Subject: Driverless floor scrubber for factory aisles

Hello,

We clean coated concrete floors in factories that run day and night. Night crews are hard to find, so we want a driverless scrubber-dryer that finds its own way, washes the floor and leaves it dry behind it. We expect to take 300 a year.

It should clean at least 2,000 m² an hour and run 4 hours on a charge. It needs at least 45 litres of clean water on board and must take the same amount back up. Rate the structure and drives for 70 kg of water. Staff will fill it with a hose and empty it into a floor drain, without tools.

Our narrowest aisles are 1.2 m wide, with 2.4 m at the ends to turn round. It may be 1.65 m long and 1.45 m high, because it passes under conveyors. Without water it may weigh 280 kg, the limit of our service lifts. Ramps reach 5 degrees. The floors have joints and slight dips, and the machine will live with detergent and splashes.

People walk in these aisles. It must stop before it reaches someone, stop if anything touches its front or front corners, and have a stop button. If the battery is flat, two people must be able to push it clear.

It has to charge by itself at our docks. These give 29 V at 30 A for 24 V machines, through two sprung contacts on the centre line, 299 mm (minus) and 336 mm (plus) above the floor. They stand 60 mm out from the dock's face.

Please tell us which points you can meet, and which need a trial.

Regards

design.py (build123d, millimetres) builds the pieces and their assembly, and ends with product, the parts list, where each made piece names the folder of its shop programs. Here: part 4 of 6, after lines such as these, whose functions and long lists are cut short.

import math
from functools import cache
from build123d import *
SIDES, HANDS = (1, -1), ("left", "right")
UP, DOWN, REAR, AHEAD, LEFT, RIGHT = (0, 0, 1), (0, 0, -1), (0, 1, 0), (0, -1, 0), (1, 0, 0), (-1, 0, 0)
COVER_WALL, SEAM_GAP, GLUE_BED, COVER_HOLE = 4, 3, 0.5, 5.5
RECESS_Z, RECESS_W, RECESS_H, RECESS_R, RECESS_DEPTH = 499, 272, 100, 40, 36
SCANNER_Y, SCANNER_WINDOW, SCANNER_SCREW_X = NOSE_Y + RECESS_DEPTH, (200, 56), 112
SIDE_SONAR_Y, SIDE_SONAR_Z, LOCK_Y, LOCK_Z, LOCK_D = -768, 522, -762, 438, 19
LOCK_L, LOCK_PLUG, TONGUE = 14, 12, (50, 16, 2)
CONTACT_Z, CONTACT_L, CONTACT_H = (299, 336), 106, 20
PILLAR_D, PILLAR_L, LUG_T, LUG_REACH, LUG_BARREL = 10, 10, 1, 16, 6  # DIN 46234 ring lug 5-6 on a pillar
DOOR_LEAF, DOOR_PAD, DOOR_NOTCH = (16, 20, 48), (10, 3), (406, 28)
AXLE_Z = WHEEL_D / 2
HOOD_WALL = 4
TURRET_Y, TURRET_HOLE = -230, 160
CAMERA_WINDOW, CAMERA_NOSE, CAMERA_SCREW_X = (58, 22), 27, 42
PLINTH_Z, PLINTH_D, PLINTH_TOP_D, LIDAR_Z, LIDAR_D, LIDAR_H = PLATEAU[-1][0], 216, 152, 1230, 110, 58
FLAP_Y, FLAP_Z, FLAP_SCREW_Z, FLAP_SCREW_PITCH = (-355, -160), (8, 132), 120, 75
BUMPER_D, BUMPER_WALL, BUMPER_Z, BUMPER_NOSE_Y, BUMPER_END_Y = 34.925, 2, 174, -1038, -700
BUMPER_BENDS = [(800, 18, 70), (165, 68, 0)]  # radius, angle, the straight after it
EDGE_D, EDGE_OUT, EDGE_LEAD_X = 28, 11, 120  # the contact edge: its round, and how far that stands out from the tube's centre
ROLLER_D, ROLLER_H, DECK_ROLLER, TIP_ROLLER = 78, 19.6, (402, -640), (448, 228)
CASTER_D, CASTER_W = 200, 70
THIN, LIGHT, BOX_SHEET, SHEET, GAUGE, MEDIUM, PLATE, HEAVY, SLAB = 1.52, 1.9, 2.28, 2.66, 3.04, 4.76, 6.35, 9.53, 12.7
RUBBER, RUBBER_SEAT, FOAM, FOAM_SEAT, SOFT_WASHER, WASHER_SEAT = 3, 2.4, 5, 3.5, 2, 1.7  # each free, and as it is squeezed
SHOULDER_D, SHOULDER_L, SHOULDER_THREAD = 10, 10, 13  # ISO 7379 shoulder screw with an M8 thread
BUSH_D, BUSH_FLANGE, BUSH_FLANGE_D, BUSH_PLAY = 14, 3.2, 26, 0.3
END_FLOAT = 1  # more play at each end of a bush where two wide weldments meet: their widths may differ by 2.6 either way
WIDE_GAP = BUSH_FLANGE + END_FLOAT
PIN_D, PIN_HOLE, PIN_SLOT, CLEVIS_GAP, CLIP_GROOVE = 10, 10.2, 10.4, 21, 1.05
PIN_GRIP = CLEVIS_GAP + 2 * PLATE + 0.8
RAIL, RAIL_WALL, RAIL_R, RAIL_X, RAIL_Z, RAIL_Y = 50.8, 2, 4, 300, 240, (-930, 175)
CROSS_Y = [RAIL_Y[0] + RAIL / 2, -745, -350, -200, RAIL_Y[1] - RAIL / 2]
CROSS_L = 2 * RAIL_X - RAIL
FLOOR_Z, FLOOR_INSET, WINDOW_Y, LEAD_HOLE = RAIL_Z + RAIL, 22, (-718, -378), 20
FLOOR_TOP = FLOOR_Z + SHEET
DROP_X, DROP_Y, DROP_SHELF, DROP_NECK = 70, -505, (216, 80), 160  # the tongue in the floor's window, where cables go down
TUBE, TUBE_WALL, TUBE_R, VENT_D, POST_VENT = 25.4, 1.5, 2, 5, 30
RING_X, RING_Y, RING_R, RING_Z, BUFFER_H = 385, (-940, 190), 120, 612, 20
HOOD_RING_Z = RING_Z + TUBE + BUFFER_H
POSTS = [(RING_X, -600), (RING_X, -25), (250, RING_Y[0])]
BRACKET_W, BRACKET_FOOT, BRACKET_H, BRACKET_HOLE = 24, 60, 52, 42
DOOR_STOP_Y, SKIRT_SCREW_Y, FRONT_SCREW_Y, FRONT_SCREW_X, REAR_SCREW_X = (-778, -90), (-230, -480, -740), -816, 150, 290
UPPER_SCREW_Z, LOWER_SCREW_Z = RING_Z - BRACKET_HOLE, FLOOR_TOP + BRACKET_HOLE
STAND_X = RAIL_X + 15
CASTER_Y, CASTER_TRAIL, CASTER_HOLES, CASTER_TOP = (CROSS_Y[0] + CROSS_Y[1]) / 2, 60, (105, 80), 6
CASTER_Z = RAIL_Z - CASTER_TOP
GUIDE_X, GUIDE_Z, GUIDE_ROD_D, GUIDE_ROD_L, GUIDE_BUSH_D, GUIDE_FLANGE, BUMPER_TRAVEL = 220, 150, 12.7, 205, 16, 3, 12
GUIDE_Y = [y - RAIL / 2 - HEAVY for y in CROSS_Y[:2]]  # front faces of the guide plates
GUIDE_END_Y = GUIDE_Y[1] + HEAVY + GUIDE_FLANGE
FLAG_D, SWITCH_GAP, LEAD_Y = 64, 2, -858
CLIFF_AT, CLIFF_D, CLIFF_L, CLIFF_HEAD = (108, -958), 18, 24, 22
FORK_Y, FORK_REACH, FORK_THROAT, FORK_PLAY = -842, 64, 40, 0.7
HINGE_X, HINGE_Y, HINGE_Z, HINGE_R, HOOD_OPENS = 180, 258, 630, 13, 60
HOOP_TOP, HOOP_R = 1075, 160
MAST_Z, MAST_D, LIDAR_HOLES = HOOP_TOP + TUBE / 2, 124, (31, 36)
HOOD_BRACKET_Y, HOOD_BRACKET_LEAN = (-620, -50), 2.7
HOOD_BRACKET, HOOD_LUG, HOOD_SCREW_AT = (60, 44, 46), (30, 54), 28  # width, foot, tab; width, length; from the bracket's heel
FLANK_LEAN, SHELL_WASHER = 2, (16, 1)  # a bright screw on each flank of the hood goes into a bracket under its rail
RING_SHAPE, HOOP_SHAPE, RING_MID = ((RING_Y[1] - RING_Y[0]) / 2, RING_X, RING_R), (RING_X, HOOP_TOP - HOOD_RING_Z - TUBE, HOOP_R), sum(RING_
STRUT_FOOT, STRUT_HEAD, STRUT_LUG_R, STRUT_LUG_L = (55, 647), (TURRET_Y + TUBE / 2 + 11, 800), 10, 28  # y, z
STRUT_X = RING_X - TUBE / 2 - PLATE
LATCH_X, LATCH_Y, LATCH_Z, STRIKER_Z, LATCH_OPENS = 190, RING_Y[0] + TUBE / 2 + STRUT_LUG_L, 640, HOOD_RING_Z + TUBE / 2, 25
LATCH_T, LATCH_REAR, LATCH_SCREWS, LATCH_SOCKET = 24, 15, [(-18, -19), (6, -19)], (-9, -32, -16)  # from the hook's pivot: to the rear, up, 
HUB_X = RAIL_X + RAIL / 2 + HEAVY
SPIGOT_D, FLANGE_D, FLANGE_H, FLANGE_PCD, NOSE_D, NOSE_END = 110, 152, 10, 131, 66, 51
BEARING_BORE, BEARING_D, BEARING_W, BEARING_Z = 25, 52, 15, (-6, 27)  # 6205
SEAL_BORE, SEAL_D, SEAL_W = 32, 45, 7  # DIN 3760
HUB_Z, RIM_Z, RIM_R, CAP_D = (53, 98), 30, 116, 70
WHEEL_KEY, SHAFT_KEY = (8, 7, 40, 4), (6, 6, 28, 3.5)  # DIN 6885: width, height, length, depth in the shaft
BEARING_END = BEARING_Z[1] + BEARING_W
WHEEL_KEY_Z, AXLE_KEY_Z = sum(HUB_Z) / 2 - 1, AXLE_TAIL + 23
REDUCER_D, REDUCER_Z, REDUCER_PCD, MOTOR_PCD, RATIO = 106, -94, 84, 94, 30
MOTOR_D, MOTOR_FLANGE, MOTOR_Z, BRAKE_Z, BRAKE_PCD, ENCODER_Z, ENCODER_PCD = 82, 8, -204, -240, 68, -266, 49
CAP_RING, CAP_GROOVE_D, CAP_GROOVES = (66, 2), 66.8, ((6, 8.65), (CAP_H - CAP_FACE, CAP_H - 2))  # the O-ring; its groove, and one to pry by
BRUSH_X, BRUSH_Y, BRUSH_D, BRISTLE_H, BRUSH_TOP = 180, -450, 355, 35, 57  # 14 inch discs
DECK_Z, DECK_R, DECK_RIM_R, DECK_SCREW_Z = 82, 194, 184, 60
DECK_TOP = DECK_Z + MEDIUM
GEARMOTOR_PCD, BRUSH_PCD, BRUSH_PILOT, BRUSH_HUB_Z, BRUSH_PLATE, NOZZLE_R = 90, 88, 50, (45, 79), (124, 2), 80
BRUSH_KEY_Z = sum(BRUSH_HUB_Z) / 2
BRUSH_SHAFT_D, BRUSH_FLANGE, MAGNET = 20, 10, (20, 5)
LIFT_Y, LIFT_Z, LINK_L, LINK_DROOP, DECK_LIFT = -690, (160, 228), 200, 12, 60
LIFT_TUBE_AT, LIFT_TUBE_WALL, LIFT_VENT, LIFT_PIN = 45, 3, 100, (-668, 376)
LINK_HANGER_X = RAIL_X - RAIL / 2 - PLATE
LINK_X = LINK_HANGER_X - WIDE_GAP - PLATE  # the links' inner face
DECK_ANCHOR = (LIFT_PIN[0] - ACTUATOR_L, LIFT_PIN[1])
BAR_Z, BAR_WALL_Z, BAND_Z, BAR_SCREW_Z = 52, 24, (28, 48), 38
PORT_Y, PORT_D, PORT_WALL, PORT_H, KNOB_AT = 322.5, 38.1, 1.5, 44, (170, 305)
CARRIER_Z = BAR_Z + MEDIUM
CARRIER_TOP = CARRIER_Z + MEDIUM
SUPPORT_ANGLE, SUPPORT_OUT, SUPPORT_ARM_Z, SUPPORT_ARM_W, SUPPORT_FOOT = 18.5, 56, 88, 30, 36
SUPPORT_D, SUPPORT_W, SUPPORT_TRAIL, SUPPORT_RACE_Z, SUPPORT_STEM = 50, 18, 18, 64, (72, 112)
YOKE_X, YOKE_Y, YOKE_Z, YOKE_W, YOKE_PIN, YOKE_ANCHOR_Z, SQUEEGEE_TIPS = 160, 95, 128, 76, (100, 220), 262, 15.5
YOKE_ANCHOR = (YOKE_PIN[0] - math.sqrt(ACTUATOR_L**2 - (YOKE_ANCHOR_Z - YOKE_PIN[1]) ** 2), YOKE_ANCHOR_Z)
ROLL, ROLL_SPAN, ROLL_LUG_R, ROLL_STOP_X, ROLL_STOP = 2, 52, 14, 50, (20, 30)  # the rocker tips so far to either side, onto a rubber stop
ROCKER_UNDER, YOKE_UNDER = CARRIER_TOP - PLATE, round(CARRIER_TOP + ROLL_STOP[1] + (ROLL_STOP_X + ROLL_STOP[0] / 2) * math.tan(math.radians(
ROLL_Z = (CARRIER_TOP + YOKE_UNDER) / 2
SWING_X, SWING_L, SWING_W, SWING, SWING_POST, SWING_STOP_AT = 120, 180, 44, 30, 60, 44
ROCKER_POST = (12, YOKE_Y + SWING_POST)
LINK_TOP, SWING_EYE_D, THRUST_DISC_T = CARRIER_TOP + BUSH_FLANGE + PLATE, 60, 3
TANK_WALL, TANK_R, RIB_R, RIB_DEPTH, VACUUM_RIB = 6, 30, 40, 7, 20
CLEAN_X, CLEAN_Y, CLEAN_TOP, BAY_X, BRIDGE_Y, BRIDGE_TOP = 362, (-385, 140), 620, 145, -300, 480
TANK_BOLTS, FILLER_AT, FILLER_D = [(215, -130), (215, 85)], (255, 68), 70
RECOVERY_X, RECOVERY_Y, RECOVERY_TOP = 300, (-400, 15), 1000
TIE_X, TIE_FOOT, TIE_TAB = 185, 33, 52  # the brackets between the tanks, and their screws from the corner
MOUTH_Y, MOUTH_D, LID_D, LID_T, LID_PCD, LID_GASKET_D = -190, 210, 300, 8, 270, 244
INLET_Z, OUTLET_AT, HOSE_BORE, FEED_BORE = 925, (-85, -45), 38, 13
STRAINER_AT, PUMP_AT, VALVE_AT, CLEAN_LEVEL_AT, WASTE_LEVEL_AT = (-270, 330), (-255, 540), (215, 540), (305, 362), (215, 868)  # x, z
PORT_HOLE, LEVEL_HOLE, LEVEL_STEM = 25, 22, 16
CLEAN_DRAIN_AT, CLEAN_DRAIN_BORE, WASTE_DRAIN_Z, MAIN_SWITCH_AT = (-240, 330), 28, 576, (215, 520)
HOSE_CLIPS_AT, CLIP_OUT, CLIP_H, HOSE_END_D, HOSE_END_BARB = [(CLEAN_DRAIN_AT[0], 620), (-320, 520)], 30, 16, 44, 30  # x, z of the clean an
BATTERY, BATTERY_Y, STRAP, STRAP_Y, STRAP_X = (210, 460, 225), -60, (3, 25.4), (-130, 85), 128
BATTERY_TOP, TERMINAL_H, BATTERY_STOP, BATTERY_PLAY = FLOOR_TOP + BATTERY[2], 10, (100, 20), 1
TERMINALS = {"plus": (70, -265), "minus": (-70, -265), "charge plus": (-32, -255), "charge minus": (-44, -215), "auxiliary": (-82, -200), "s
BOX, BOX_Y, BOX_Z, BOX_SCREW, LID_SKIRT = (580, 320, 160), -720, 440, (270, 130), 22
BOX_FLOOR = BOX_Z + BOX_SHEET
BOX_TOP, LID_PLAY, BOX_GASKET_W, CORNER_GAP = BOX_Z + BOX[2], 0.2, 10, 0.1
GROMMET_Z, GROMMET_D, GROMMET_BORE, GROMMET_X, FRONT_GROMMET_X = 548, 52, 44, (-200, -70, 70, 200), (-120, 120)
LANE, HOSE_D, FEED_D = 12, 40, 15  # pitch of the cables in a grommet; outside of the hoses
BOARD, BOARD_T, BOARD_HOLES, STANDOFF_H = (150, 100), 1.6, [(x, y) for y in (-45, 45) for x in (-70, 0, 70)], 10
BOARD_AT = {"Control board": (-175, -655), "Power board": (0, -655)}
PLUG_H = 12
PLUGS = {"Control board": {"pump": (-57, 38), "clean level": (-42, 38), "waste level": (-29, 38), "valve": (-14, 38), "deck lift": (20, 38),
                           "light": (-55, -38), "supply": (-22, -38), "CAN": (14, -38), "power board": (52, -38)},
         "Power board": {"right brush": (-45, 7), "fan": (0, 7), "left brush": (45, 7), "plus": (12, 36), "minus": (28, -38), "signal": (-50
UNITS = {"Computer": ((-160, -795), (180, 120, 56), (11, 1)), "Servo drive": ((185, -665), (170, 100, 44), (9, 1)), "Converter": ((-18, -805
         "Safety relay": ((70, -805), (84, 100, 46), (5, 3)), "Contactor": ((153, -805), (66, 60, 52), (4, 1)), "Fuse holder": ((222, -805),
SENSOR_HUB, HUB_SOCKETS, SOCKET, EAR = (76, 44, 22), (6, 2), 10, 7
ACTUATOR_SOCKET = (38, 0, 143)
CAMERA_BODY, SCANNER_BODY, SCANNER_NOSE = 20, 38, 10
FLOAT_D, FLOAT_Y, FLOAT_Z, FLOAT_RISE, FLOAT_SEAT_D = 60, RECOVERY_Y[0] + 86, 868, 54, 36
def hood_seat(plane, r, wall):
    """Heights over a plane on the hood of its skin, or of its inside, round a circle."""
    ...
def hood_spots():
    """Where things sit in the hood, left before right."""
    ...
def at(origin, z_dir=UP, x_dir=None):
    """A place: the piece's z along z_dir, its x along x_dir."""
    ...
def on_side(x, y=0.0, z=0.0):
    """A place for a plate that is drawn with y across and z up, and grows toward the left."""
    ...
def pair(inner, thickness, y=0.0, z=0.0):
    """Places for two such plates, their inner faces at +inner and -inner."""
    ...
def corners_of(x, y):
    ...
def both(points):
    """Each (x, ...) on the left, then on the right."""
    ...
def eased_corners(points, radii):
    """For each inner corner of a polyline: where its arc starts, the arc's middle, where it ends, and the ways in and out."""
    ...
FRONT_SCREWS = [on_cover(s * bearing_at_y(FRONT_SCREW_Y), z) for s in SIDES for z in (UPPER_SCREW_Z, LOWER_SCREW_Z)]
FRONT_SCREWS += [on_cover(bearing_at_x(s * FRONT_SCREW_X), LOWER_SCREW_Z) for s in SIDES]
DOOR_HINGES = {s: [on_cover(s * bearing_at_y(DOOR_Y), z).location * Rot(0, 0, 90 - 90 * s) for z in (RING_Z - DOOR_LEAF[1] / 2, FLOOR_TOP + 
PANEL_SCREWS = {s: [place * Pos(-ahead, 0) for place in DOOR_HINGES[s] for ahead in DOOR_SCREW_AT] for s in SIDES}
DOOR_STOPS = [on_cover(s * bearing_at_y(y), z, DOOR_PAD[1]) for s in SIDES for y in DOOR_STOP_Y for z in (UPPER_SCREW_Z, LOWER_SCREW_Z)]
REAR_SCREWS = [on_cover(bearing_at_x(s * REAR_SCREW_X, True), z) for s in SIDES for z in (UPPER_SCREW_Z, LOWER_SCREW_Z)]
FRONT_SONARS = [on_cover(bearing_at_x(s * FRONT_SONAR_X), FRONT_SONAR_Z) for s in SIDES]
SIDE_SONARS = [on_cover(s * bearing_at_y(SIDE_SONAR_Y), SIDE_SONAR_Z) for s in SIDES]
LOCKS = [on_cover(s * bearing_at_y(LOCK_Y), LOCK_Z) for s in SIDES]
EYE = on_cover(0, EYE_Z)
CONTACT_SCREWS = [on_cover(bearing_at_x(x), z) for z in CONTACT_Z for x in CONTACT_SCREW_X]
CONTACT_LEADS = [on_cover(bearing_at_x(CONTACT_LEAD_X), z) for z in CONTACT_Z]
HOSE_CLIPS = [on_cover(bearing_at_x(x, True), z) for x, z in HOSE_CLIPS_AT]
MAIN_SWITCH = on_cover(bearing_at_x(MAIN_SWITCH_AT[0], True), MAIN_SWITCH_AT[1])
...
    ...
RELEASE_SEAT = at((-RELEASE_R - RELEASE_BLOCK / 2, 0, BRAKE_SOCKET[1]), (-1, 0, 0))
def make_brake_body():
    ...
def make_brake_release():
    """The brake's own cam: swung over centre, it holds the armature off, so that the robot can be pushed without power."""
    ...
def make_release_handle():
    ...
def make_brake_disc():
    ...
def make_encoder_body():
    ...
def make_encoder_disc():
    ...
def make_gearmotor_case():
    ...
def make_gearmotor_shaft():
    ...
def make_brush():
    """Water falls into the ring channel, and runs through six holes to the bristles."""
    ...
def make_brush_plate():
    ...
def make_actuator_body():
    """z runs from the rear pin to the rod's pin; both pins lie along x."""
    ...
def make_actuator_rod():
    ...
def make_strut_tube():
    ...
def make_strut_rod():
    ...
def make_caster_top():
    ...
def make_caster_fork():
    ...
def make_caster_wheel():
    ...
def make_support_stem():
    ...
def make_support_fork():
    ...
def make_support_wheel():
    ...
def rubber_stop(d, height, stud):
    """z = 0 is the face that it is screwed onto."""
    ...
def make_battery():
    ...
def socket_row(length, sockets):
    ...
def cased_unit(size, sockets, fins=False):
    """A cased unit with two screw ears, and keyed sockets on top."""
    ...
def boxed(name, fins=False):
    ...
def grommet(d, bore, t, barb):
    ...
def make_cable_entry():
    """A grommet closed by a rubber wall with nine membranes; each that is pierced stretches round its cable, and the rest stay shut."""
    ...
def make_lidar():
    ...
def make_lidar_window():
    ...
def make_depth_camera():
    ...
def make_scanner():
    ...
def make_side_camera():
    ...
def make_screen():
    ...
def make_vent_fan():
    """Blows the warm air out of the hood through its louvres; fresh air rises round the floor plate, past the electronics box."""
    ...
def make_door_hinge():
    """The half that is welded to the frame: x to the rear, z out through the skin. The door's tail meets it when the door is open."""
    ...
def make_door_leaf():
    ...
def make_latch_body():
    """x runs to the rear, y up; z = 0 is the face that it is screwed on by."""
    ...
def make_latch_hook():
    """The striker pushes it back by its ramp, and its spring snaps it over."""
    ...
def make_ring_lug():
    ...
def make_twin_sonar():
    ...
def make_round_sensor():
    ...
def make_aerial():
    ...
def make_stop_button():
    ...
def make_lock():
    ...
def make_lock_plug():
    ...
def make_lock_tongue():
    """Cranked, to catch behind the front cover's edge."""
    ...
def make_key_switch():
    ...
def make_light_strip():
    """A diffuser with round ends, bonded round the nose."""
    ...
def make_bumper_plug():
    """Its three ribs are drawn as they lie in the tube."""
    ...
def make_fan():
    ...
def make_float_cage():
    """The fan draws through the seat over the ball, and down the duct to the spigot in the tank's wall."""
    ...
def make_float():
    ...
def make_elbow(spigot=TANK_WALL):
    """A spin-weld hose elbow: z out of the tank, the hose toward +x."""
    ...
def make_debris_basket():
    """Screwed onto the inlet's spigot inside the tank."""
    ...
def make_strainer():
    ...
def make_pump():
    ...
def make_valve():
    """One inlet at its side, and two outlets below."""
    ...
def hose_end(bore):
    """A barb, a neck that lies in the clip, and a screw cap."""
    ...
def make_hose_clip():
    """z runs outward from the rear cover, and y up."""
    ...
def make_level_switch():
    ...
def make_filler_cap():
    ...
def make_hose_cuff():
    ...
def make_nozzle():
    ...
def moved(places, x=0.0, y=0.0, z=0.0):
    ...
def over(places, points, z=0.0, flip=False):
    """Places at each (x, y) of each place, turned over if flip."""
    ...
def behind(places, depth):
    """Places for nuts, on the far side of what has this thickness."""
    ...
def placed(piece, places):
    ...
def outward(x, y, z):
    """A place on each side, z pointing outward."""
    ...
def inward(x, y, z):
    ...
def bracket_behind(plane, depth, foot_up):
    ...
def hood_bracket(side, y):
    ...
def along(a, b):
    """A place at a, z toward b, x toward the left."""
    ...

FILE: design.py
def cable(d, finish, *course, bend=4.5):
    """A cable or hose through its ends and corners, with bends of so many diameters where there is room. A body's name hands the points that follow to that body."""
    body, bodies, points = "frame", [], []
    for item in course:
        if isinstance(item, str):
            body = item
        else:
            bodies.append(body)
            points.append(Vector(item))
    legs = [b - a for a, b in zip(points, points[1:])]
    needs = [0, *(math.tan(math.radians(a.get_angle(b) / 2)) for a, b in zip(legs, legs[1:])), 0]
    room = [(leg.length - 2) / max(a + b, 1e-6) for leg, a, b in zip(legs, needs, needs[1:])]
    radii = [min(a, b, bend * d / min(1, 2 * need + 1e-6)) for a, b, need in zip(room, room[1:], needs[1:])]
    through = [[bodies[0], points[0], legs[0].normalized()]]
    for body, (start, _, end, way_in, way_out) in zip(bodies[1:], eased_corners(points, radii)):
        through += [[body, start, way_in], [body, end, way_out]]
    return {"d": d, "finish": finish, "through": through + [[bodies[-1], points[-1], legs[-1].normalized()]]}


def into(place, point, lead, way=DOWN):
    """The last corner and the end of a cable that is plugged into a unit; point and way are the unit's own."""
    end = Vector(point)
    return [(place * Pos(p)).position for p in (end + Vector(way) * lead, end)]


def socket(name, k):
    """The mouth of a socket in the electronics box: a unit's by its number, a board's by its name."""
    if name in PLUGS:
        return Vector(*BOARD_AT[name], BOX_Z + STANDOFF_H + BOARD_T + PLUG_H) + PLUGS[name][k]
    place, (length, _, height), sockets = UNITS[name]
    return Vector(*place, BOX_FLOOR + height + SOCKET) + socket_row(length, sockets)[k]


def bridge(a, b, z):
    """From one socket up, across and down into another."""
    return [a, (a.X, a.Y, z), (b.X, b.Y, z), b]


def out_of_box(start, grommet, column, row, *corners):
    """From a socket through one of a grommet's nine lanes, and on. A corner's None keeps the lane's own x or z."""
    mouth, way = GROMMETS[grommet].position, GROMMETS[grommet].z_axis.direction
    x, z = mouth.X + column * LANE, mouth.Z + row * LANE
    inside = [(x, mouth.Y - way.Y * (24 if way.Y < 0 else 38), z)] * (abs(start.X - x) > 0.01)
    onward = [c if isinstance(c, (str, Vector)) else (x if c[0] is None else c[0], c[1], z if c[2] is None else c[2]) for c in corners]
    return [start, (start.X, start.Y, z), *inside, *onward]


if __name__ == "__main__":
    spots = hood_spots()

    # Frame
    rails = [at((s * RAIL_X, RAIL_Y[0], RAIL_Z + RAIL / 2), REAR) for s in SIDES]
    cross_members = [on_side(-CROSS_L / 2, y, RAIL_Z + RAIL / 2) for y in CROSS_Y]
    rings = [Pos(0, RING_MID, z + TUBE / 2) * Rot(0, 0, turn) for z in (RING_Z, HOOD_RING_Z) for turn in (0, 180)]
    cover_planes = FRONT_SCREWS + REAR_SCREWS + DOOR_STOPS
    skirt_planes = [on_skirt(s, y, FLOOR_Z - BRACKET_HOLE) for s in SIDES for y in SKIRT_SCREW_Y]
    brackets = [bracket_behind(p, COVER_WALL + 0.1, p.origin.Z > LOWER_SCREW_Z + 1) for p in cover_planes] + [bracket_behind(p, LIGHT, True) for p in skirt_planes]
    door_pads, door_hinges = brackets[len(cover_planes) - len(DOOR_STOPS):len(cover_planes)], DOOR_HINGES[1] + DOOR_HINGES[-1]
    cover_washers = [p.location for p in FRONT_SCREWS + REAR_SCREWS] + PANEL_SCREWS[1] + PANEL_SCREWS[-1]
    cover_screws, skirt_screws = moved(cover_washers, z=WASHER_SEAT), [p.location for p in skirt_planes]
    stands = [at((s * STAND_X, BOX_Y, FLOOR_TOP), (0, -s, 0), (s, 0, 0)) for s in SIDES]
    strut_lugs = pair(STRUT_X, PLATE, *STRUT_FOOT) + [p * Rot(0, 0, -90) for p in (*pair(STRUT_X, PLATE, *STRUT_HEAD), on_side(LATCH_X, LATCH_Y, STRIKER_Z))]
    guide_plates = [at((s * GUIDE_X, y + HEAVY, GUIDE_Z), AHEAD) for y in GUIDE_Y for s in SIDES]
    guide_bushes = [at((s * GUIDE_X, y, GUIDE_Z), way) for y, way in ((GUIDE_Y[0], REAR), (GUIDE_Y[1] + HEAVY, AHEAD)) for s in SIDES]
    bumper_forks = [at((s * (RAIL_X + RAIL / 2), FORK_Y + s * PLATE / 2, BUMPER_Z), (0, -s, 0), (s, 0, 0)) for s in SIDES]
    battery_stops = [at((0, BATTERY_Y + s * (BATTERY[1] / 2 + BATTERY_PLAY), FLOOR_TOP), (0, s, 0), (-s, 0, 0)) for s in SIDES]

    # Bumper
    guide_rods = [at((s * GUIDE_X, GUIDE_END_Y - GUIDE_ROD_L, GUIDE_Z), REAR) for s in SIDES]
    bumper_lugs = [at((s * GUIDE_X, GUIDE_END_Y - GUIDE_ROD_L, GUIDE_Z), AHEAD) for s in SIDES]
    guide_screws = moved(bumper_lugs, z=HEAVY) + moved(guide_rods, z=GUIDE_ROD_L + GAUGE)
    tube_end = bumper_line()[-1]
    bumper_plugs = [at((s * (tube_end @ 1).X, (tube_end @ 1).Y, BUMPER_Z), (s * (tube_end % 1).X, (tube_end % 1).Y, 0), UP) for s in SIDES]
    bumper_switches = [at((s * GUIDE_X, GUIDE_END_Y - SWITCH_GAP, BUMPER_Z), AHEAD) for s in SIDES]
    cliff_sensors = [at((*p, FLOOR_Z), DOWN) for p in both([CLIFF_AT])]

    # Wheel units and caster
    hubs = outward(HUB_X, 0, AXLE_Z)
    bearings = [hub * Pos(0, 0, z) for hub in hubs for z in BEARING_Z]
    flange_screws, release_handles = over(hubs, FLANGE_SCREWS, FLANGE_H), [hub * RELEASE_SEAT for hub in hubs]
    caster = [Pos(0, CASTER_Y)]

    caster_screws = over(caster, CASTER_SCREWS, CASTER_Z, True)

    # Deck
    deck, brushes = Pos(0, BRUSH_Y), [Pos(s * BRUSH_X, BRUSH_Y) for s in SIDES]
    deck_halves = [deck, deck * Rot(0, 0, 180)]
    band_screws = [half * p for half in deck_halves for p in round_the_deck(DECK_RIM_R + MEDIUM + RUBBER_SEAT + THIN)]
    deck_rollers = [Pos(*p, DECK_TOP) for p in both([DECK_ROLLER])]
    nozzles = [Pos(s * (BRUSH_X - NOZZLE_R), BRUSH_Y, DECK_TOP) for s in SIDES]
    lower_links, lift_arms = ([p * Rot(0, 0, -LINK_DROOP) for p in pair(LINK_X, PLATE, LIFT_Y, z)] for z in LIFT_Z)
    link_pivots = [p for z in LIFT_Z for p in inward(LINK_HANGER_X, LIFT_Y, z)] + [p for z in DECK_PIVOT_Z for p in outward(LINK_X - WIDE_GAP, DECK_PIVOT_Y, z)]
    actuator_pins = [((0, *anchor), (0, *pin)) for anchor, pin in ((DECK_ANCHOR, LIFT_PIN), (YOKE_ANCHOR, YOKE_PIN))]
    actuators = [along(*ends) for ends in actuator_pins]
    clevis_pins = [on_side(-CLEVIS_GAP / 2 - PLATE, *p[1:]) for ends in actuator_pins for p in ends]

    # Squeegee
    yoke_pivots = outward(YOKE_X, YOKE_Y, YOKE_Z)
    swing_pivots = [Pos(s * SWING_X, y, CARRIER_TOP) for y in (YOKE_Y, YOKE_Y + SWING_L) for s in SIDES]
    blade_screws = bar_screws("front", RUBBER_SEAT + THIN) + bar_screws("rear", RUBBER_SEAT + THIN)
    tip_rollers = [Pos(*p, CARRIER_Z) for p in both([TIP_ROLLER])]
    roll_pivots = [at((0, YOKE_Y + s * ROLL_SPAN / 2, ROLL_Z), (0, s, 0), (-s, 0, 0)) for s in SIDES]
    support_arms = [Pos(on_bar("rear", s * SUPPORT_ANGLE)) * Rot(0, 0, -s * SUPPORT_ANGLE) for s in SIDES]
    supports = [Pos(place.position) for place in moved(support_arms, y=SUPPORT_OUT)]
    support_wheels = [place * on_side(0, SUPPORT_TRAIL, SUPPORT_D / 2) for place in supports]
    roller_axles = deck_rollers + tip_rollers
    knobs = [Pos(*p, CARRIER_TOP) for p in both([KNOB_AT])]
    spring_posts = [Pos(*p, CARRIER_TOP) for p in both([ROCKER_POST])] + [Pos(s * SWING_X, YOKE_Y + SWING_POST, LINK_TOP) for s in SIDES]
    centring_springs = [at(a, (b - a).normalized(), (b - a).cross(Vector(UP)).normalized()) for a, b in map(spring_ends, SIDES)]

    # Hood
    hinges = outward(HINGE_X, HINGE_Y, HINGE_Z)
    strut_pivots = inward(STRUT_X, *STRUT_FOOT) + inward(STRUT_X, *STRUT_HEAD)
    strut_ends = [((s * (STRUT_X - SHOULDER_L / 2), *STRUT_FOOT), (s * (STRUT_X - SHOULDER_L / 2), *STRUT_HEAD)) for s in SIDES]
    struts = [along(head, foot) for foot, head in strut_ends]  # rod down, so that the oil lies on the seal and damps the end of the stroke
    latch, striker = on_side(LATCH_X, LATCH_Y, LATCH_Z), at((LATCH_X, LATCH_Y, STRIKER_Z), RIGHT)
    hood_brackets = [hood_bracket(s, y) for s in SIDES for y in HOOD_BRACKET_Y]
    hood_seats = moved(hood_brackets, -HOOD_SCREW_AT)
    mast, lidar = [Pos(0, TURRET_Y, MAST_Z)], [Pos(0, TURRET_Y, LIDAR_Z)]
    sensor_hub = mast[0] * Pos(0, 0, MEDIUM)
    side_cameras, hood_sonars, aerials, (stop_button,), (screen,), (vent,), shell_washers = ([p.location for p in planes] for planes in spots.values())
    shell_screws, shell_brackets = moved(shell_washers, z=SHELL_WASHER[1]), moved(shell_washers, z=-HOOD_WALL - 0.1)
    stop_nut = stop_button * Pos(0, 0, min(hood_seat(spots["stop"][0], 14, HOOD_WALL))) * Rot(180, 0, 0)
    stop_button *= Pos(0, 0, max(hood_seat(spots["stop"][0], 15, 0)))
    camera_screws = over(CAMERAS, both([(CAMERA_SCREW_X, 0)]), -CAMERA_NOSE - 3, True)

    # Pivots 1 to 4 hang the links from the frame, 5 to 8 the deck from the links, 9 and 10 the yoke, 11 and 12 the hood, 13 to 16 the swing links, 17 and 18 the rocker, 19 to 22 the struts; 23 is the latch's striker.
    # Each is screwed into its plate and jammed by the nut of its number; nuts 24 to 27 jam the roller axles, 28 and 29 the stems of the squeegee's casters.
    long_pivots, short_pivots = link_pivots + yoke_pivots + hinges, swing_pivots + roll_pivots + strut_pivots + [striker]
    pivots = long_pivots + short_pivots
    pivot_nuts = behind(long_pivots + swing_pivots[:2], PLATE) + behind(swing_pivots[2:], MEDIUM) + behind(short_pivots[4:], PLATE) + behind(roller_axles, MEDIUM) + moved(supports, z=SUPPORT_ARM_Z + MEDIUM)

    # Covers
    twin_sonars = [p.location for p in FRONT_SONARS] + [p.location * Pos(0, 0, GLUE_BED) * Rot(0, 0, 90) for p in SIDE_SONARS]
    lock_seats, hose_clips = [p.location for p in (*LOCKS, MAIN_SWITCH)], [p.location for p in HOSE_CLIPS]
    sight_end, drain_end = (Pos(place.position) for place in moved(hose_clips, z=CLIP_OUT))
    *locks, main_switch = moved(lock_seats, z=WASHER_SEAT)
    tongues = [locks[0] * Rot(0, 0, 180), locks[1]]
    contact_screws, pillars = behind([p.location for p in CONTACT_SCREWS], COVER_WALL), behind([p.location for p in CONTACT_LEADS], 0)
    ring_lugs, lead_screws = moved(pillars, z=PILLAR_L), moved(pillars, z=PILLAR_L + LUG_T)
    scanner = at((0, SCANNER_Y - SCANNER_NOSE, RECESS_Z), AHEAD)
    scanner_screws = over([scanner], both([(SCANNER_SCREW_X, 0)]), -SCANNER_NOSE - 3, True)
    flap_screws = [on_skirt(s, y, FLAP_SCREW_Z).location for s in SIDES for y in FLAP_SCREW_Y]

    def behind_skirt(depth, t):
        return [skirt_plane(1).location * Pos(0, 0, -depth - t), skirt_plane(-1).location * Pos(0, 0, depth)]

    # Tanks and electronics
    strainer, pump, valve = (on_clean_front(*p) for p in (STRAINER_AT, PUMP_AT, VALVE_AT))
    level_switches = [on_clean_front(*CLEAN_LEVEL_AT), WASTE_LEVEL]
    tank_screws = moved(TANK_SCREWS, z=SHEET) + moved(PUMP_SCREWS + VALVE_SCREWS, z=3) + moved(TIE_FEET + TIE_TABS, z=SHEET) + moved(FAN_SCREWS, z=FOAM_SEAT + 4)
    fan, lid, fillers = FAN * Pos(0, 0, FOAM_SEAT), Pos(0, MOUTH_Y, RECOVERY_TOP + FOAM_SEAT), [Pos(*p, CLEAN_TOP) for p in both([FILLER_AT])]
    strap_screws, box_screws = [Pos(*p, FLOOR_TOP) for p in STRAP_SCREWS], [Pos(*p, BOX_FLOOR) for p in BOX_SCREWS]
    unit_feet = [Pos(*p, BOX_FLOOR) for name in UNITS for p in unit_screws(name)]
    units = {name: [Pos(*place, BOX_FLOOR)] for name, (place, _, _) in UNITS.items()}
    boards = {name: [Pos(*place, BOX_Z + STANDOFF_H)] for name, place in BOARD_AT.items()}
    box_lid_screws = moved(BOX_LID_SCREWS, z=THIN)

    assembly = Compound(children=[
        *placed(make_rail(), rails),  # Rail
        *placed(make_cross_member(), cross_members),  # Cross member
        Pos(0, 0, FLOOR_Z) * make_floor_plate(),  # Floor plate-1
        Pos(0, CASTER_Y, RAIL_Z) * make_caster_plate(),  # Caster plate-1
        *placed(make_axle_hanger(), pair(HUB_X - HEAVY, HEAVY, 0, AXLE_Z)),  # Axle hanger
        *placed(make_link_hanger(), pair(LINK_HANGER_X, PLATE, LIFT_Y, LIFT_Z[0])),  # Link hanger
        *placed(make_yoke_hanger(), pair(YOKE_X + WIDE_GAP, PLATE, YOKE_Y, YOKE_Z)),  # Yoke hanger
        *placed(make_deck_anchor(), pair(CLEVIS_GAP / 2, PLATE, *actuator_pins[0][0][1:])),  # Deck anchor
        *placed(make_squeegee_anchor(), pair(CLEVIS_GAP / 2, PLATE, *actuator_pins[1][0][1:])),  # Squeegee anchor
        *placed(make_guide_plate(), guide_plates),  # Guide plate
        *placed(make_bumper_fork(), bumper_forks),  # Bumper fork
        *placed(make_bumper_stop(), pair(CROSS_L / 2 - HEAVY, HEAVY)),  # Bumper stop
        *placed(make_battery_stop(), battery_stops),  # Battery stop
        *placed(make_post(), [Pos(*p, FLOOR_TOP) for p in both(POSTS)]),  # Post
        *placed(make_ring_half(), rings),  # Ring half
        *placed(make_cover_bracket(), brackets + shell_brackets),  # Cover bracket
        *placed(make_box_stand(), stands),  # Box stand
        *placed(make_hinge_lug(), pair(HINGE_X - PLATE, PLATE, HINGE_Y, HINGE_Z)),  # Hinge lug
        *placed(make_strut_lug(), strut_lugs),  # Strut lug
        *placed(stepped((20, -BUFFER_H, 0)), [at((s * 200, RING_Y[0], RING_Z + TUBE), DOWN) for s in SIDES]),  # Hood buffer
        latch * make_latch_plate(),  # Latch plate-1
        latch * make_latch_body(),  # Latch-1
        latch * make_latch_hook(),  # Latch hook-1
        *placed(cap_screw(5, 30), over([latch], LATCH_SCREWS, -LATCH_T, True)),  # Latch screw
        *placed(make_door_hinge(), door_hinges),  # Door hinge
        *placed(make_door_leaf(), door_hinges),  # Door leaf
        *placed(rubber_stop(*DOOR_PAD, 4), door_pads),  # Door pad

        Pos(0, 0, BUMPER_Z) * make_bumper(),  # Bumper-1
        Pos(0, 0, BUMPER_Z) * make_contact_edge(),  # Contact edge-1
        Pos(0, 0, BUMPER_Z - MEDIUM / 2) * make_bumper_plate(),  # Bumper plate-1
        *placed(make_bumper_lug(), bumper_lugs),  # Bumper lug
        *placed(make_bumper_plug(), bumper_plugs),  # Bumper plug
        *placed(make_guide_rod(), guide_rods),  # Guide rod
        *placed(make_guide_bush(), guide_bushes),  # Guide bush
        *placed(make_bumper_spring(), guide_rods),  # Bumper spring
        *placed(make_switch_flag(), moved(guide_rods, z=GUIDE_ROD_L)),  # Switch flag
        *placed(cap_screw(8, 20), guide_screws),  # Guide screw
        *placed(stepped((12, 0, 45)), bumper_switches),  # Bumper switch
        *placed(nut(12, 18, 6), moved(bumper_switches, z=HEAVY + GUIDE_FLANGE - SWITCH_GAP) + behind(nozzles, MEDIUM)),  # Thin nut
        *placed(stepped((CLIFF_D, -CLIFF_L, 0), (CLIFF_HEAD, 0, 8)), cliff_sensors),  # Cliff sensor
        *placed(nut(CLIFF_D, 24, 4), behind(cliff_sensors, SHEET)),  # Cliff nut

        *placed(make_axle_housing(), hubs),  # Axle housing
        *placed(make_axle(), hubs),  # Axle
        *placed(stepped((33.6, 0, BEARING_W), bore=BEARING_BORE), bearings),  # Bearing inner ring
        *placed(stepped((BEARING_D, 0, BEARING_W), bore=34.1), bearings),  # Bearing outer ring
        *placed(make_seal_sleeve(), moved(hubs, z=BEARING_END)),  # Seal sleeve
        *placed(stepped((SEAL_D, 0, SEAL_W), bore=SEAL_BORE), moved(hubs, z=NOSE_END - SEAL_W - 0.5)),  # Shaft seal
        *placed(make_reducer_case(), hubs),  # Reducer case
        *placed(make_reducer_output(), hubs),  # Reducer output
        *placed(make_sun_gear(), hubs),  # Sun gear
        *placed(make_motor_stator(), hubs),  # Motor stator
        *placed(make_motor_rotor(), hubs),  # Motor rotor
        *placed(make_brake_body(), hubs),  # Brake body
        *placed(make_brake_disc(), hubs),  # Brake disc
        *placed(make_brake_release(), hubs),  # Brake release
        *placed(make_release_handle(), release_handles),  # Release handle
        *placed(make_encoder_body(), hubs),  # Encoder body
        *placed(make_encoder_disc(), hubs),  # Encoder disc
        *placed(cap_screw(6, 30), over(hubs, REDUCER_SCREWS, FLANGE_H)),  # Reducer screw
        *placed(cap_screw(5, 16), over(hubs, MOTOR_SCREWS, REDUCER_Z - MOTOR_FLANGE, True)),  # Motor screw
        *placed(cap_screw(4, 45), over(hubs, BRAKE_SCREWS, BRAKE_Z, True)),  # Brake screw
        *placed(cap_screw(3, 8), over(hubs, ENCODER_SCREWS, BRAKE_Z - 3, True)),  # Encoder screw
        *placed(cap_screw(8, 20), flange_screws),  # Flange screw
        *placed(parallel_key(WHEEL_KEY, BEARING_BORE), moved(hubs, z=WHEEL_KEY_Z) + moved(hubs, z=AXLE_KEY_Z)),  # Wheel key
        *placed(parallel_key(SHAFT_KEY, BRUSH_SHAFT_D), moved(brushes, z=BRUSH_KEY_Z)),  # Shaft key
        *placed(make_wheel(), hubs),  # Wheel
        *placed(make_tyre(), hubs),  # Tyre
        *placed(make_end_washer(), moved(hubs, z=HUB_Z[1]) + moved(brushes, z=BRUSH_HUB_Z[0] - GAUGE)),  # End washer
        *placed(button_screw(8, 20), moved(hubs, z=HUB_Z[1] + GAUGE) + over(brushes, [(0, 0)], BRUSH_HUB_Z[0] - GAUGE, True)),  # Hub screw
        *placed(make_hub_cap(), moved(hubs, z=HUB_Z[1])),  # Hub cap
        *placed(o_ring(*CAP_RING), moved(hubs, z=HUB_Z[1] + sum(CAP_GROOVES[0]) / 2)),  # Cap ring
        *placed(make_caster_top(), caster),  # Caster top
        *placed(make_caster_fork(), caster),  # Caster fork
        on_side(0, CASTER_Y + CASTER_TRAIL, CASTER_D / 2) * make_caster_wheel(),  # Caster wheel-1
        *placed(cap_screw(10, 16), caster_screws),  # Caster screw

        Pos(0, BRUSH_Y, DECK_Z) * make_deck_plate(),  # Deck plate-1
        *placed(make_deck_rim(), deck_halves),  # Deck rim
        *placed(make_deck_skirt(), deck_halves),  # Deck skirt
        *placed(make_deck_band(), deck_halves),  # Deck band
        *placed(button_screw(4, 10), band_screws),  # Band screw
        *placed(make_deck_lug(), pair(LINK_X - WIDE_GAP - PLATE, PLATE, DECK_PIVOT_Y, DECK_TOP)),  # Deck lug
        *placed(make_gearmotor_case(), brushes),  # Brush gearmotor
        *placed(make_gearmotor_shaft(), brushes),  # Brush shaft
        *placed(button_screw(8, 16), over(brushes, GEARMOTOR_SCREWS, DECK_Z, True)),  # Gearmotor screw
        *placed(make_brush_hub(), brushes),  # Brush hub
        *placed(make_grooved_pin(), over(brushes, BRUSH_PINS, BRUSH_TOP + BRUSH_FLANGE - 20) + [Pos(*p, ROCKER_UNDER) for p in both([SWING_STOP])]),  # Grooved pin
        *placed(stepped((MAGNET[0], 0, MAGNET[1])), over(brushes, BRUSH_MAGNETS, BRUSH_TOP)),  # Magnet
        *placed(make_brush(), brushes),  # Brush
        *placed(make_brush_plate(), brushes),  # Brush plate
        *placed(make_nozzle(), nozzles),  # Nozzle
        *placed(make_roller(), moved(deck_rollers, z=0.1)),  # Deck roller
        *placed(shoulder_screw(2 * SHOULDER_L), roller_axles),  # Roller axle
        *placed(make_lower_link(), lower_links),  # Lower link
        *placed(make_lift_arm(), lift_arms),  # Lift arm
        on_side(-LINK_X, *LIFT_TUBE) * make_lift_tube(),  # Lift tube-1
        *placed(make_lift_lever(), pair(CLEVIS_GAP / 2, PLATE, *LIFT_TUBE)),  # Lift lever
        *placed(make_pivot_bush(), moved(long_pivots, z=END_FLOAT) + swing_pivots + roll_pivots),  # Pivot bush
        *placed(shoulder_screw(SHOULDER_L + 2 * END_FLOAT), long_pivots),  # Long pivot screw
        *placed(shoulder_screw(SHOULDER_L), short_pivots),  # Pivot screw
        *placed(nut(8, 13, 6.8), pivot_nuts),  # Pivot nut
        *placed(make_actuator_body(), actuators),  # Actuator
        *placed(make_actuator_rod(), actuators),  # Actuator rod
        *placed(make_clevis_pin(), clevis_pins),  # Clevis pin
        *placed(make_pin_clip(), moved(clevis_pins, z=PIN_GRIP)),  # Pin clip

        make_yoke(),  # Yoke-1
        *placed(make_yoke_lever(), pair(CLEVIS_GAP / 2, PLATE, *YOKE_PIN)),  # Yoke lever
        *placed(make_yoke_lug(), [place * Rot(0, 0, 180) for place in moved(roll_pivots, z=BUSH_FLANGE)]),  # Yoke lug
        make_rocker(),  # Rocker-1
        *placed(make_rocker_lug(), moved(roll_pivots, z=-PLATE)),  # Rocker lug
        *placed(rubber_stop(*ROLL_STOP, 6), [Pos(s * ROLL_STOP_X, YOKE_Y, CARRIER_TOP) for s in SIDES]),  # Rocker stop
        *placed(make_swing_link(), moved(swing_pivots[:2], z=BUSH_FLANGE)),  # Swing link
        *placed(make_thrust_disc(), swing_pivots[:2]),  # Thrust disc
        *placed(make_spring_post(), spring_posts),  # Spring post
        *placed(make_centring_spring(), centring_springs),  # Centring spring
        make_carrier(),  # Carrier-1
        *placed(make_support_arm(), support_arms),  # Support arm
        *placed(make_support_stem(), supports),  # Support stem
        *placed(make_support_fork(), supports),  # Support fork
        *placed(make_support_wheel(), support_wheels),  # Support wheel
        Pos(0, 0, BAR_Z) * make_squeegee_plate(),  # Squeegee plate-1
        make_front_wall(),  # Front wall-1
        make_rear_wall(),  # Rear wall-1
        make_front_blade(),  # Front blade-1
        make_rear_blade(),  # Rear blade-1
        make_front_band(),  # Front band-1
        make_rear_band(),  # Rear band-1
        *placed(button_screw(4, 10), blade_screws),  # Blade screw
        Pos(0, PORT_Y, CARRIER_Z) * make_suction_port(),  # Suction port-1
        Pos(0, PORT_Y, CARRIER_Z + PORT_H - 32) * make_hose_cuff(),  # Hose cuff-1
        *placed(make_roller(), moved(tip_rollers, z=0.1)),  # Tip roller
        *placed(star_knob(8, 16, 50), knobs),  # Squeegee knob
        *placed(nut(8, 14, 6.5), behind(knobs, 2 * MEDIUM)),  # Knob nut

        make_battery(),  # Battery-1
        *placed(make_battery_strap(), [at((0, y, FLOOR_TOP), AHEAD) for y in STRAP_Y]),  # Battery strap
        *placed(make_strap_pad(), [Pos(0, y, BATTERY_TOP + FOAM_SEAT - FOAM) for y in STRAP_Y]),  # Strap pad
        *placed(button_screw(6, 10), behind(strap_screws, SHEET)),  # Strap screw
        *placed(clinch_nut(6), moved(strap_screws, z=STRAP[0]) + behind(box_screws, BOX_SHEET + SHEET) + moved(hood_seats, z=LIGHT)),  # Large clinch nut
        make_clean_tank(),  # Clean tank-1
        make_recovery_tank(),  # Recovery tank-1
        *placed(make_tank_insert(), CLEAN_INSERTS + TIE_TABS),  # Tank insert
        *placed(make_gasket_boss(), FAN_SCREWS + LID_SCREWS),  # Gasket boss
        *placed(make_tank_bracket(), [Pos(s * TIE_X, RECOVERY_Y[1], CLEAN_TOP) for s in SIDES]),  # Tank bracket
        *placed(button_screw(6, 16), tank_screws),  # Tank screw
        strainer * make_strainer(),  # Strainer-1
        pump * make_pump(),  # Pump-1
        valve * make_valve(),  # Water valve-1
        CLEAN_DRAIN * stepped((PORT_HOLE, -TANK_WALL, 0), (40, 0, 4), (28, 4, 24), bore=20),  # Drain barb-1
        *placed(make_level_switch(), level_switches),  # Level switch
        *placed(grommet(LEVEL_HOLE + 1.3, LEVEL_STEM, TANK_WALL, 0.2), level_switches),  # Level seal
        *placed(stepped((FILLER_D, -TANK_WALL, 14), (FILLER_D + 12, 0, 3), bore=FILLER_D - 8), fillers),  # Filler neck
        *placed(make_filler_cap(), fillers),  # Filler cap
        INLET * make_elbow(TANK_WALL + 22),  # Inlet elbow-1
        OUTLET * make_elbow(),  # Outlet elbow-1
        INLET * Pos(0, 0, -TANK_WALL) * make_debris_basket(),  # Debris basket-1
        make_float_cage(),  # Float cage-1
        Pos(0, FLOAT_Y, FLOAT_Z) * make_float(),  # Float-1
        fan * Pos(0, 0, -FOAM) * make_fan_gasket(),  # Fan gasket-1
        fan * make_fan(),  # Fan-1

        lid * Pos(0, 0, -FOAM) * make_lid_gasket(),  # Lid gasket-1
        lid * make_tank_lid(),  # Tank lid-1
        *placed(star_knob(6, 20, 36), moved(LID_SCREWS, z=FOAM_SEAT + LID_T)),  # Lid knob

        make_electronics_box(),  # Electronics box-1
        make_box_lid(),  # Box lid-1
        Pos(0, BOX_Y, BOX_TOP + FOAM_SEAT - FOAM) * make_box_gasket(),  # Box gasket-1
        *placed(make_cable_entry(), GROMMETS),  # Cable entry
        *placed(grommet(GROMMET_D, GROMMET_BORE, SHEET, 1.5), [Pos(*p, FLOOR_TOP) for p in FLOOR_GROMMETS]),  # Grommet
        *placed(grommet(LEAD_HOLE, 14, SHEET, 0.7), [Pos(s * GUIDE_X, LEAD_Y, FLOOR_TOP) for s in SIDES]),  # Lead grommet
        *placed(stepped((4.2, 0, STANDOFF_H), bore=3), [Pos(*p, BOX_Z) for p in STANDOFFS]),  # Standoff
        *placed(make_control_board(), boards["Control board"]),  # Control board
        *placed(make_power_board(), boards["Power board"]),  # Power board
        *placed(cap_screw(3, 6), [Pos(*p, BOX_Z + STANDOFF_H + BOARD_T) for p in STANDOFFS]),  # Board screw
        *placed(boxed("Computer", fins=True), units["Computer"]),  # Computer
        *placed(boxed("Servo drive", fins=True), units["Servo drive"]),  # Servo drive
        *placed(boxed("Converter", fins=True), units["Converter"]),  # Converter
        *placed(boxed("Safety relay"), units["Safety relay"]),  # Safety relay
        *placed(boxed("Contactor"), units["Contactor"]),  # Contactor
        *placed(boxed("Fuse holder"), units["Fuse holder"]),  # Fuse holder
        *placed(clinch_nut(4), behind(unit_feet + BOX_LID_SCREWS, BOX_SHEET)),  # Small clinch nut
        *placed(button_screw(4, 8), moved(unit_feet, z=2) + over([sensor_hub], HUB_SCREWS, 2) + box_lid_screws),  # Unit screw
        *placed(button_screw(6, 10), box_screws),  # Box screw

        make_front_cover(),  # Front cover-1
        make_light_strip(),  # Light strip-1
        make_bezel(),  # Bezel-1
        scanner * make_scanner(),  # Scanner-1
        *placed(tapping_screw(9.5), scanner_screws + camera_screws),  # Sensor screw
        *placed(make_twin_sonar(), twin_sonars),  # Twin sonar
        EYE.location * make_round_sensor(),  # Docking eye-1
        *placed(make_charging_contact(), [Pos(0, 0, z) for z in CONTACT_Z]),  # Charging contact
        *placed(button_screw(5, 10), contact_screws),  # Contact screw
        *placed(stepped((PILLAR_D, 0, PILLAR_L), bore=5.3), pillars),  # Terminal pillar
        *placed(make_ring_lug(), ring_lugs),  # Ring lug
        *placed(button_screw(5, 16), lead_screws),  # Terminal screw
        make_left_panel(),  # Left panel-1
        make_right_panel(),  # Right panel-1
        make_left_grip(),  # Left grip-1
        make_right_grip(),  # Right grip-1
        *placed(make_lock(), locks),  # Lock
        *placed(make_lock_plug(), tongues),  # Lock plug
        *placed(make_lock_tongue(), tongues),  # Lock tongue
        *placed(button_screw(4, 6), behind(tongues, LOCK_L + 0.1 + TONGUE[2])),  # Tongue screw
        main_switch * make_key_switch(),  # Main switch-1
        *placed(stepped((24, 0, SOFT_WASHER), bore=LOCK_D), lock_seats),  # Lock gasket
        *placed(nut(LOCK_D - 0.2, 22, 4), behind(lock_seats, COVER_WALL + 0.1)),  # Lock nut
        *placed(make_side_skirt(), behind_skirt(0, LIGHT)),  # Side skirt
        *placed(make_flap(), behind_skirt(LIGHT, RUBBER)),  # Flap
        *placed(make_flap_strip(), behind_skirt(LIGHT + RUBBER_SEAT, MEDIUM)),  # Flap strip
        *placed(button_screw(4, 10), flap_screws),  # Flap screw
        *placed(button_screw(4, 6), skirt_screws),  # Skirt screw
        make_rear_cover(),  # Rear cover-1
        *placed(make_hose_clip(), hose_clips),  # Hose clip
        *placed(nut(5, 8, 4.7), behind(hose_clips, COVER_WALL)),  # Clip nut
        sight_end * hose_end(CLEAN_DRAIN_BORE),  # Sight hose end-1
        drain_end * hose_end(HOSE_BORE),  # Drain hose end-1
        *placed(stepped((12, 0, SOFT_WASHER), bore=4.1), cover_washers),  # Cover washer
        *placed(button_screw(4, 10), cover_screws),  # Cover screw

        at((0, TURRET_Y, HOOD_RING_Z + TUBE), AHEAD, UP) * make_hoop(),  # Hoop-1
        *placed(make_mast_plate(), mast),  # Mast plate
        *placed(make_hinge_arm(), pair(HINGE_X + WIDE_GAP, PLATE, HINGE_Y, HINGE_Z)),  # Hinge arm
        *placed(make_hood_lug(), moved(hood_seats, z=-MEDIUM)),  # Hood lug
        *placed(make_hood_bracket(), hood_brackets),  # Hood bracket
        *placed(stepped((SHELL_WASHER[0], 0, SHELL_WASHER[1]), bore=4.3), shell_washers),  # Shell washer
        *placed(button_screw(4, 10), shell_screws),  # Shell screw
        *placed(button_screw(6, 12), behind(hood_seats, MEDIUM)),  # Hood screw
        *placed(make_strut_tube(), struts),  # Strut tube
        *placed(make_strut_rod(), struts),  # Strut rod
        make_hood(),  # Hood-1
        make_hatch(),  # Hatch-1
        CAMERAS[1] * make_camera_cradle(),  # Camera cradle-1
        *placed(make_depth_camera(), CAMERAS),  # Depth camera
        *placed(make_side_camera(), side_cameras),  # Side camera
        *placed(make_round_sensor(), hood_sonars),  # Hood sonar
        *placed(make_aerial(), aerials),  # Aerial
        stop_button * make_stop_button(),  # Stop button-1
        stop_nut * nut(22, 26, 5),  # Stop nut-1
        screen * make_screen(),  # Screen-1
        vent * make_vent_fan(),  # Vent fan-1
        sensor_hub * cased_unit(SENSOR_HUB, HUB_SOCKETS),  # Sensor hub-1
        *placed(make_plinth(), lidar),  # Plinth
        *placed(make_lidar_post(), over(lidar, corners_of(*LIDAR_HOLES))),  # Lidar post
        *placed(cap_screw(5, 16), over(mast, corners_of(*LIDAR_HOLES), 0, True)),  # Post screw
        *placed(make_lidar(), lidar),  # Lidar
        *placed(make_lidar_window(), lidar),  # Lidar window
    ])

    # ================================================================ cables and hoses
    # Rails
    #   24 V traction, 125 A: battery, 25 mm2 to the fuse holder and the contactor; from there 16 mm2 to the servo drive (2 x 50 A peak) and to the power board (55 A); return to the battery.
    #   24 V auxiliary, 20 A: the battery's fused outlet, 2 x 2.5 mm2 to the converter, whose fused outlet feeds the safety relay and, through its contacts, both brakes and the control board. The key switch wakes the battery's BMS.
    #   12 V, 10 A: converter to the computer, and on through its sensor leads and the hood's trunk. 5 V: made on the control board, in the servo drive (encoders) and in the sensor hub (cameras).
    #   Charging, 29 V 30 A: both contacts, by pillar and ring lug, 6 mm2 to the battery's switched charge port.
    # Drivers and inputs
    #   Wheel motors (3 x 6 mm2) and encoders: the servo drive's two channels and encoder inputs; CAN from the computer. Brakes: two outputs of the safety relay.
    #   Brush motors (17 A each) and fan (21 A), 2 x 4 mm2: the power board's three switches, pulsed by the control board, which reads each one's shunt, holds a brush to 32 A, and reports a jam or a choked fan.
    #   Both actuators (2 A): the control board's two bridges. Pump, valve and light strip: its three switches. Level switches: its inputs, on plugs of their own series. CAN from the computer, with a TVS array at the plug.
    #   Stop button, hood latch, bumper switches, contact edge, cliff sensors and the scanner's protective field (0.6 m at full speed, against 0.25 m to stop): the safety relay's inputs.
    #   It takes the servo drive's torque off (STO), cuts both brakes' coils, and drops the contactor, which it precharges and watches by a mirror contact; stop button and latch also cut the control board.
    #   After a bump or at an edge the computer may ask it for a back-off: it then mutes that input for 3 s, while the drive's safe direction and speed allow only reverse at 0.1 m/s. It also works the latch's coil.
    #   Scanner, docking eye and four twin sonars: the computer. Lidar, four cameras, two sonars, two aerials, the screen and the vent fan: the sensor hub, and its trunk to the computer.
    # Plugs, the battery's ring lugs, cable ties at grommets and frame, and the worm clip on each hose end are left out
    POWER, RETURN, SHEATH, SIGNAL, SAFETY, HOSE, FEED = "red rubber", "black rubber", "#e07a1e rubber", "grey rubber", "yellow rubber", "#3a3c40 rubber", "#cfd8dc rubber"
    RIGHT_OUTER, RIGHT_INNER, LEFT_INNER, LEFT_OUTER, FRONT_RIGHT, FRONT_LEFT = range(6)
    drop_y, under_z, tank_y = DROP_Y - 5, RAIL_Z - 25, CLEAN_Y[0]
    front_y, hub_z, ring_z = BOX_Y - BOX[1] / 2 - 28, MAST_Z + MEDIUM + SENSOR_HUB[2] + SOCKET, HOOD_RING_Z + TUBE + 22
    relay = {name: socket("Safety relay", k) for k, name in enumerate((
        "right bumper", "right cliff", "scanner", "left cliff", "left bumper", "supply", "computer", "edge", "contactor", "latch", "right brake", "control board", "left brake", "stop", "servo drive"))}
    camera_plugs = [into(CAMERAS[0], (12, 0, -CAMERA_NOSE - 3 - CAMERA_BODY), 50), into(CAMERAS[1], (-12, -CAMERA_WINDOW[1] / 2 - 2, -CAMERA_NOSE - 3 - CAMERA_BODY / 2), 40, AHEAD)]
    nose_r = BUMPER_BENDS[0][0]
    edge_lead = Vector(EDGE_LEAD_X, BUMPER_NOSE_Y + nose_r - math.sqrt((nose_r + EDGE_OUT + 3) ** 2 - EDGE_LEAD_X**2), BUMPER_Z - EDGE_D / 2 + 0.3)

    def terminal(name, z=None):
        return [(*TERMINALS[name], z), (*TERMINALS[name], BATTERY_TOP + TERMINAL_H)]

    def hub_lead(column, row):
        x, y = socket_row(SENSOR_HUB[0], HUB_SOCKETS)[HUB_SOCKETS[0] * row + column]
        return ["hood", (x, TURRET_Y + y, hub_z), (x, TURRET_Y + y, hub_z + 22)]

    def down_the_hoop(s, y):
        """From the plateau along the rear face of the hoop."""
        return [(s * 120, y, hub_z + 20), (s * 200, y, HOOP_TOP + 12), (s * 285, y, HOOP_TOP - 10), (s * 350, y, HOOP_TOP - 60)]

    def over_the_hinge(shift):
        """Beside the battery to the rear, in a loose arch to the hood, and along its rail to the hoop."""
        x, z = 112 + shift, ring_z + shift
        return [(None, tank_y + 20, None), (x, tank_y + 120, 580), (x, 130, 580), (x, 130, 800), "hood", (270 - shift, 160, 800), (270 - shift, 160, z), (RING_X, 100, z), (RING_X, TURRET_Y + 34 + shift, z), (RING_X, TURRET_Y + 34 + shift, 940)]

    cables = [
        cable(9, POWER, *out_of_box(socket("Fuse holder", 0), LEFT_INNER, 0, 1, *terminal("plus"))),
        cable(9, RETURN, *out_of_box(socket("Servo drive", 1), RIGHT_INNER, 0, 1, *terminal("minus"))),
        cable(9, POWER, *bridge(socket("Fuse holder", 1), socket("Contactor", 2), 578)),
        cable(7, POWER, *bridge(socket("Contactor", 3), socket("Servo drive", 3), 572)),
        cable(7, POWER, *bridge(socket("Contactor", 1), socket("Power board", "plus"), 584)),
        cable(7, RETURN, *bridge(socket("Servo drive", 0), socket("Power board", "minus"), 524)),
        cable(7, RETURN, *out_of_box(socket("Converter", 0), RIGHT_INNER, -1, 1, *terminal("auxiliary"))),
        cable(5, RETURN, *bridge(socket("Converter", 1), socket("Computer", 9), 528)),
        cable(5, RETURN, *bridge(relay["control board"], socket("Control board", "supply"), 534)),
        cable(4, RETURN, *bridge(socket("Converter", 2), relay["supply"], 516)),
        cable(4, SAFETY, *bridge(relay["contactor"], socket("Contactor", 0), 522)),
        cable(4, SAFETY, *bridge(relay["servo drive"], socket("Servo drive", 4), 518)),
        cable(4, SIGNAL, *bridge(relay["computer"], socket("Computer", 10), 540)),
        cable(4, SIGNAL, *bridge(socket("Computer", 8), socket("Servo drive", 2), 592)),
        cable(4, SIGNAL, *bridge(socket("Computer", 0), socket("Control board", "CAN"), 526)),
        cable(4, SIGNAL, *bridge(socket("Control board", "power board"), socket("Power board", "signal"), 490)),
        cable(4, SIGNAL, *into(main_switch, (0, 0, -24), 26)[::-1], (130, 176, 556), *terminal("switch", 556)),

        cable(8, SHEATH, *out_of_box(socket("Power board", "fan"), RIGHT_INNER, 1, 1, (None, drop_y, None), (None, drop_y, 690), (0, -670, 770), *into(fan, (0, 0, 185 + SOCKET), 72, UP))),
        cable(6, SHEATH, *out_of_box(socket("Control board", "deck lift"), LEFT_INNER, -1, 0, (None, drop_y + 25, None), (ACTUATOR_SOCKET[0], drop_y + 25, LIFT_PIN[1]), "deck actuator", *into(actuators[0], ACTUATOR_SOCKET, 0, UP)[1:])),
        cable(6, SHEATH, *out_of_box(socket("Control board", "squeegee lift"), LEFT_INNER, 0, 0, (None, drop_y + 14, None), (None, drop_y + 14, under_z + 13), (None, -90, under_z + 13), (100, -10, under_z + 13),
                                     (100, 60, under_z + 13), "squeegee actuator", *into(actuators[1], ACTUATOR_SOCKET, 66, UP))),
        cable(4, SIGNAL, *out_of_box(socket("Control board", "pump"), RIGHT_OUTER, -1, 0, (None, drop_y - 20, None), *into(pump, (-40, 0, 72), 30, UP))),
        cable(4, SIGNAL, *out_of_box(socket("Control board", "valve"), LEFT_OUTER, 1, 0, (None, drop_y - 25, None), *into(valve, (0, 0, 92), 20, UP))),
        cable(4, SIGNAL, *out_of_box(socket("Control board", "clean level"), LEFT_OUTER, 1, -1, (None, drop_y - 15, None), *into(level_switches[0], (0, 0, 16), 50, UP))),
        cable(4, SIGNAL, *out_of_box(socket("Control board", "waste level"), LEFT_OUTER, 1, 1, (None, drop_y - 15, None), *into(level_switches[1], (0, 0, 16), 50, UP))),

        cable(4, SIGNAL, *out_of_box(socket("Control board", "light"), FRONT_RIGHT, -1, 1, (None, front_y, None), (-300, front_y, None), *into(STRIP_LEAD.location, (0, 0, 0.1), 40))),
        cable(4, SIGNAL, *out_of_box(socket("Computer", 7), FRONT_RIGHT, 1, 0, (None, front_y + 6, None), *into(scanner, (-70, 0, -SCANNER_NOSE - 3 - SCANNER_BODY), 20))),
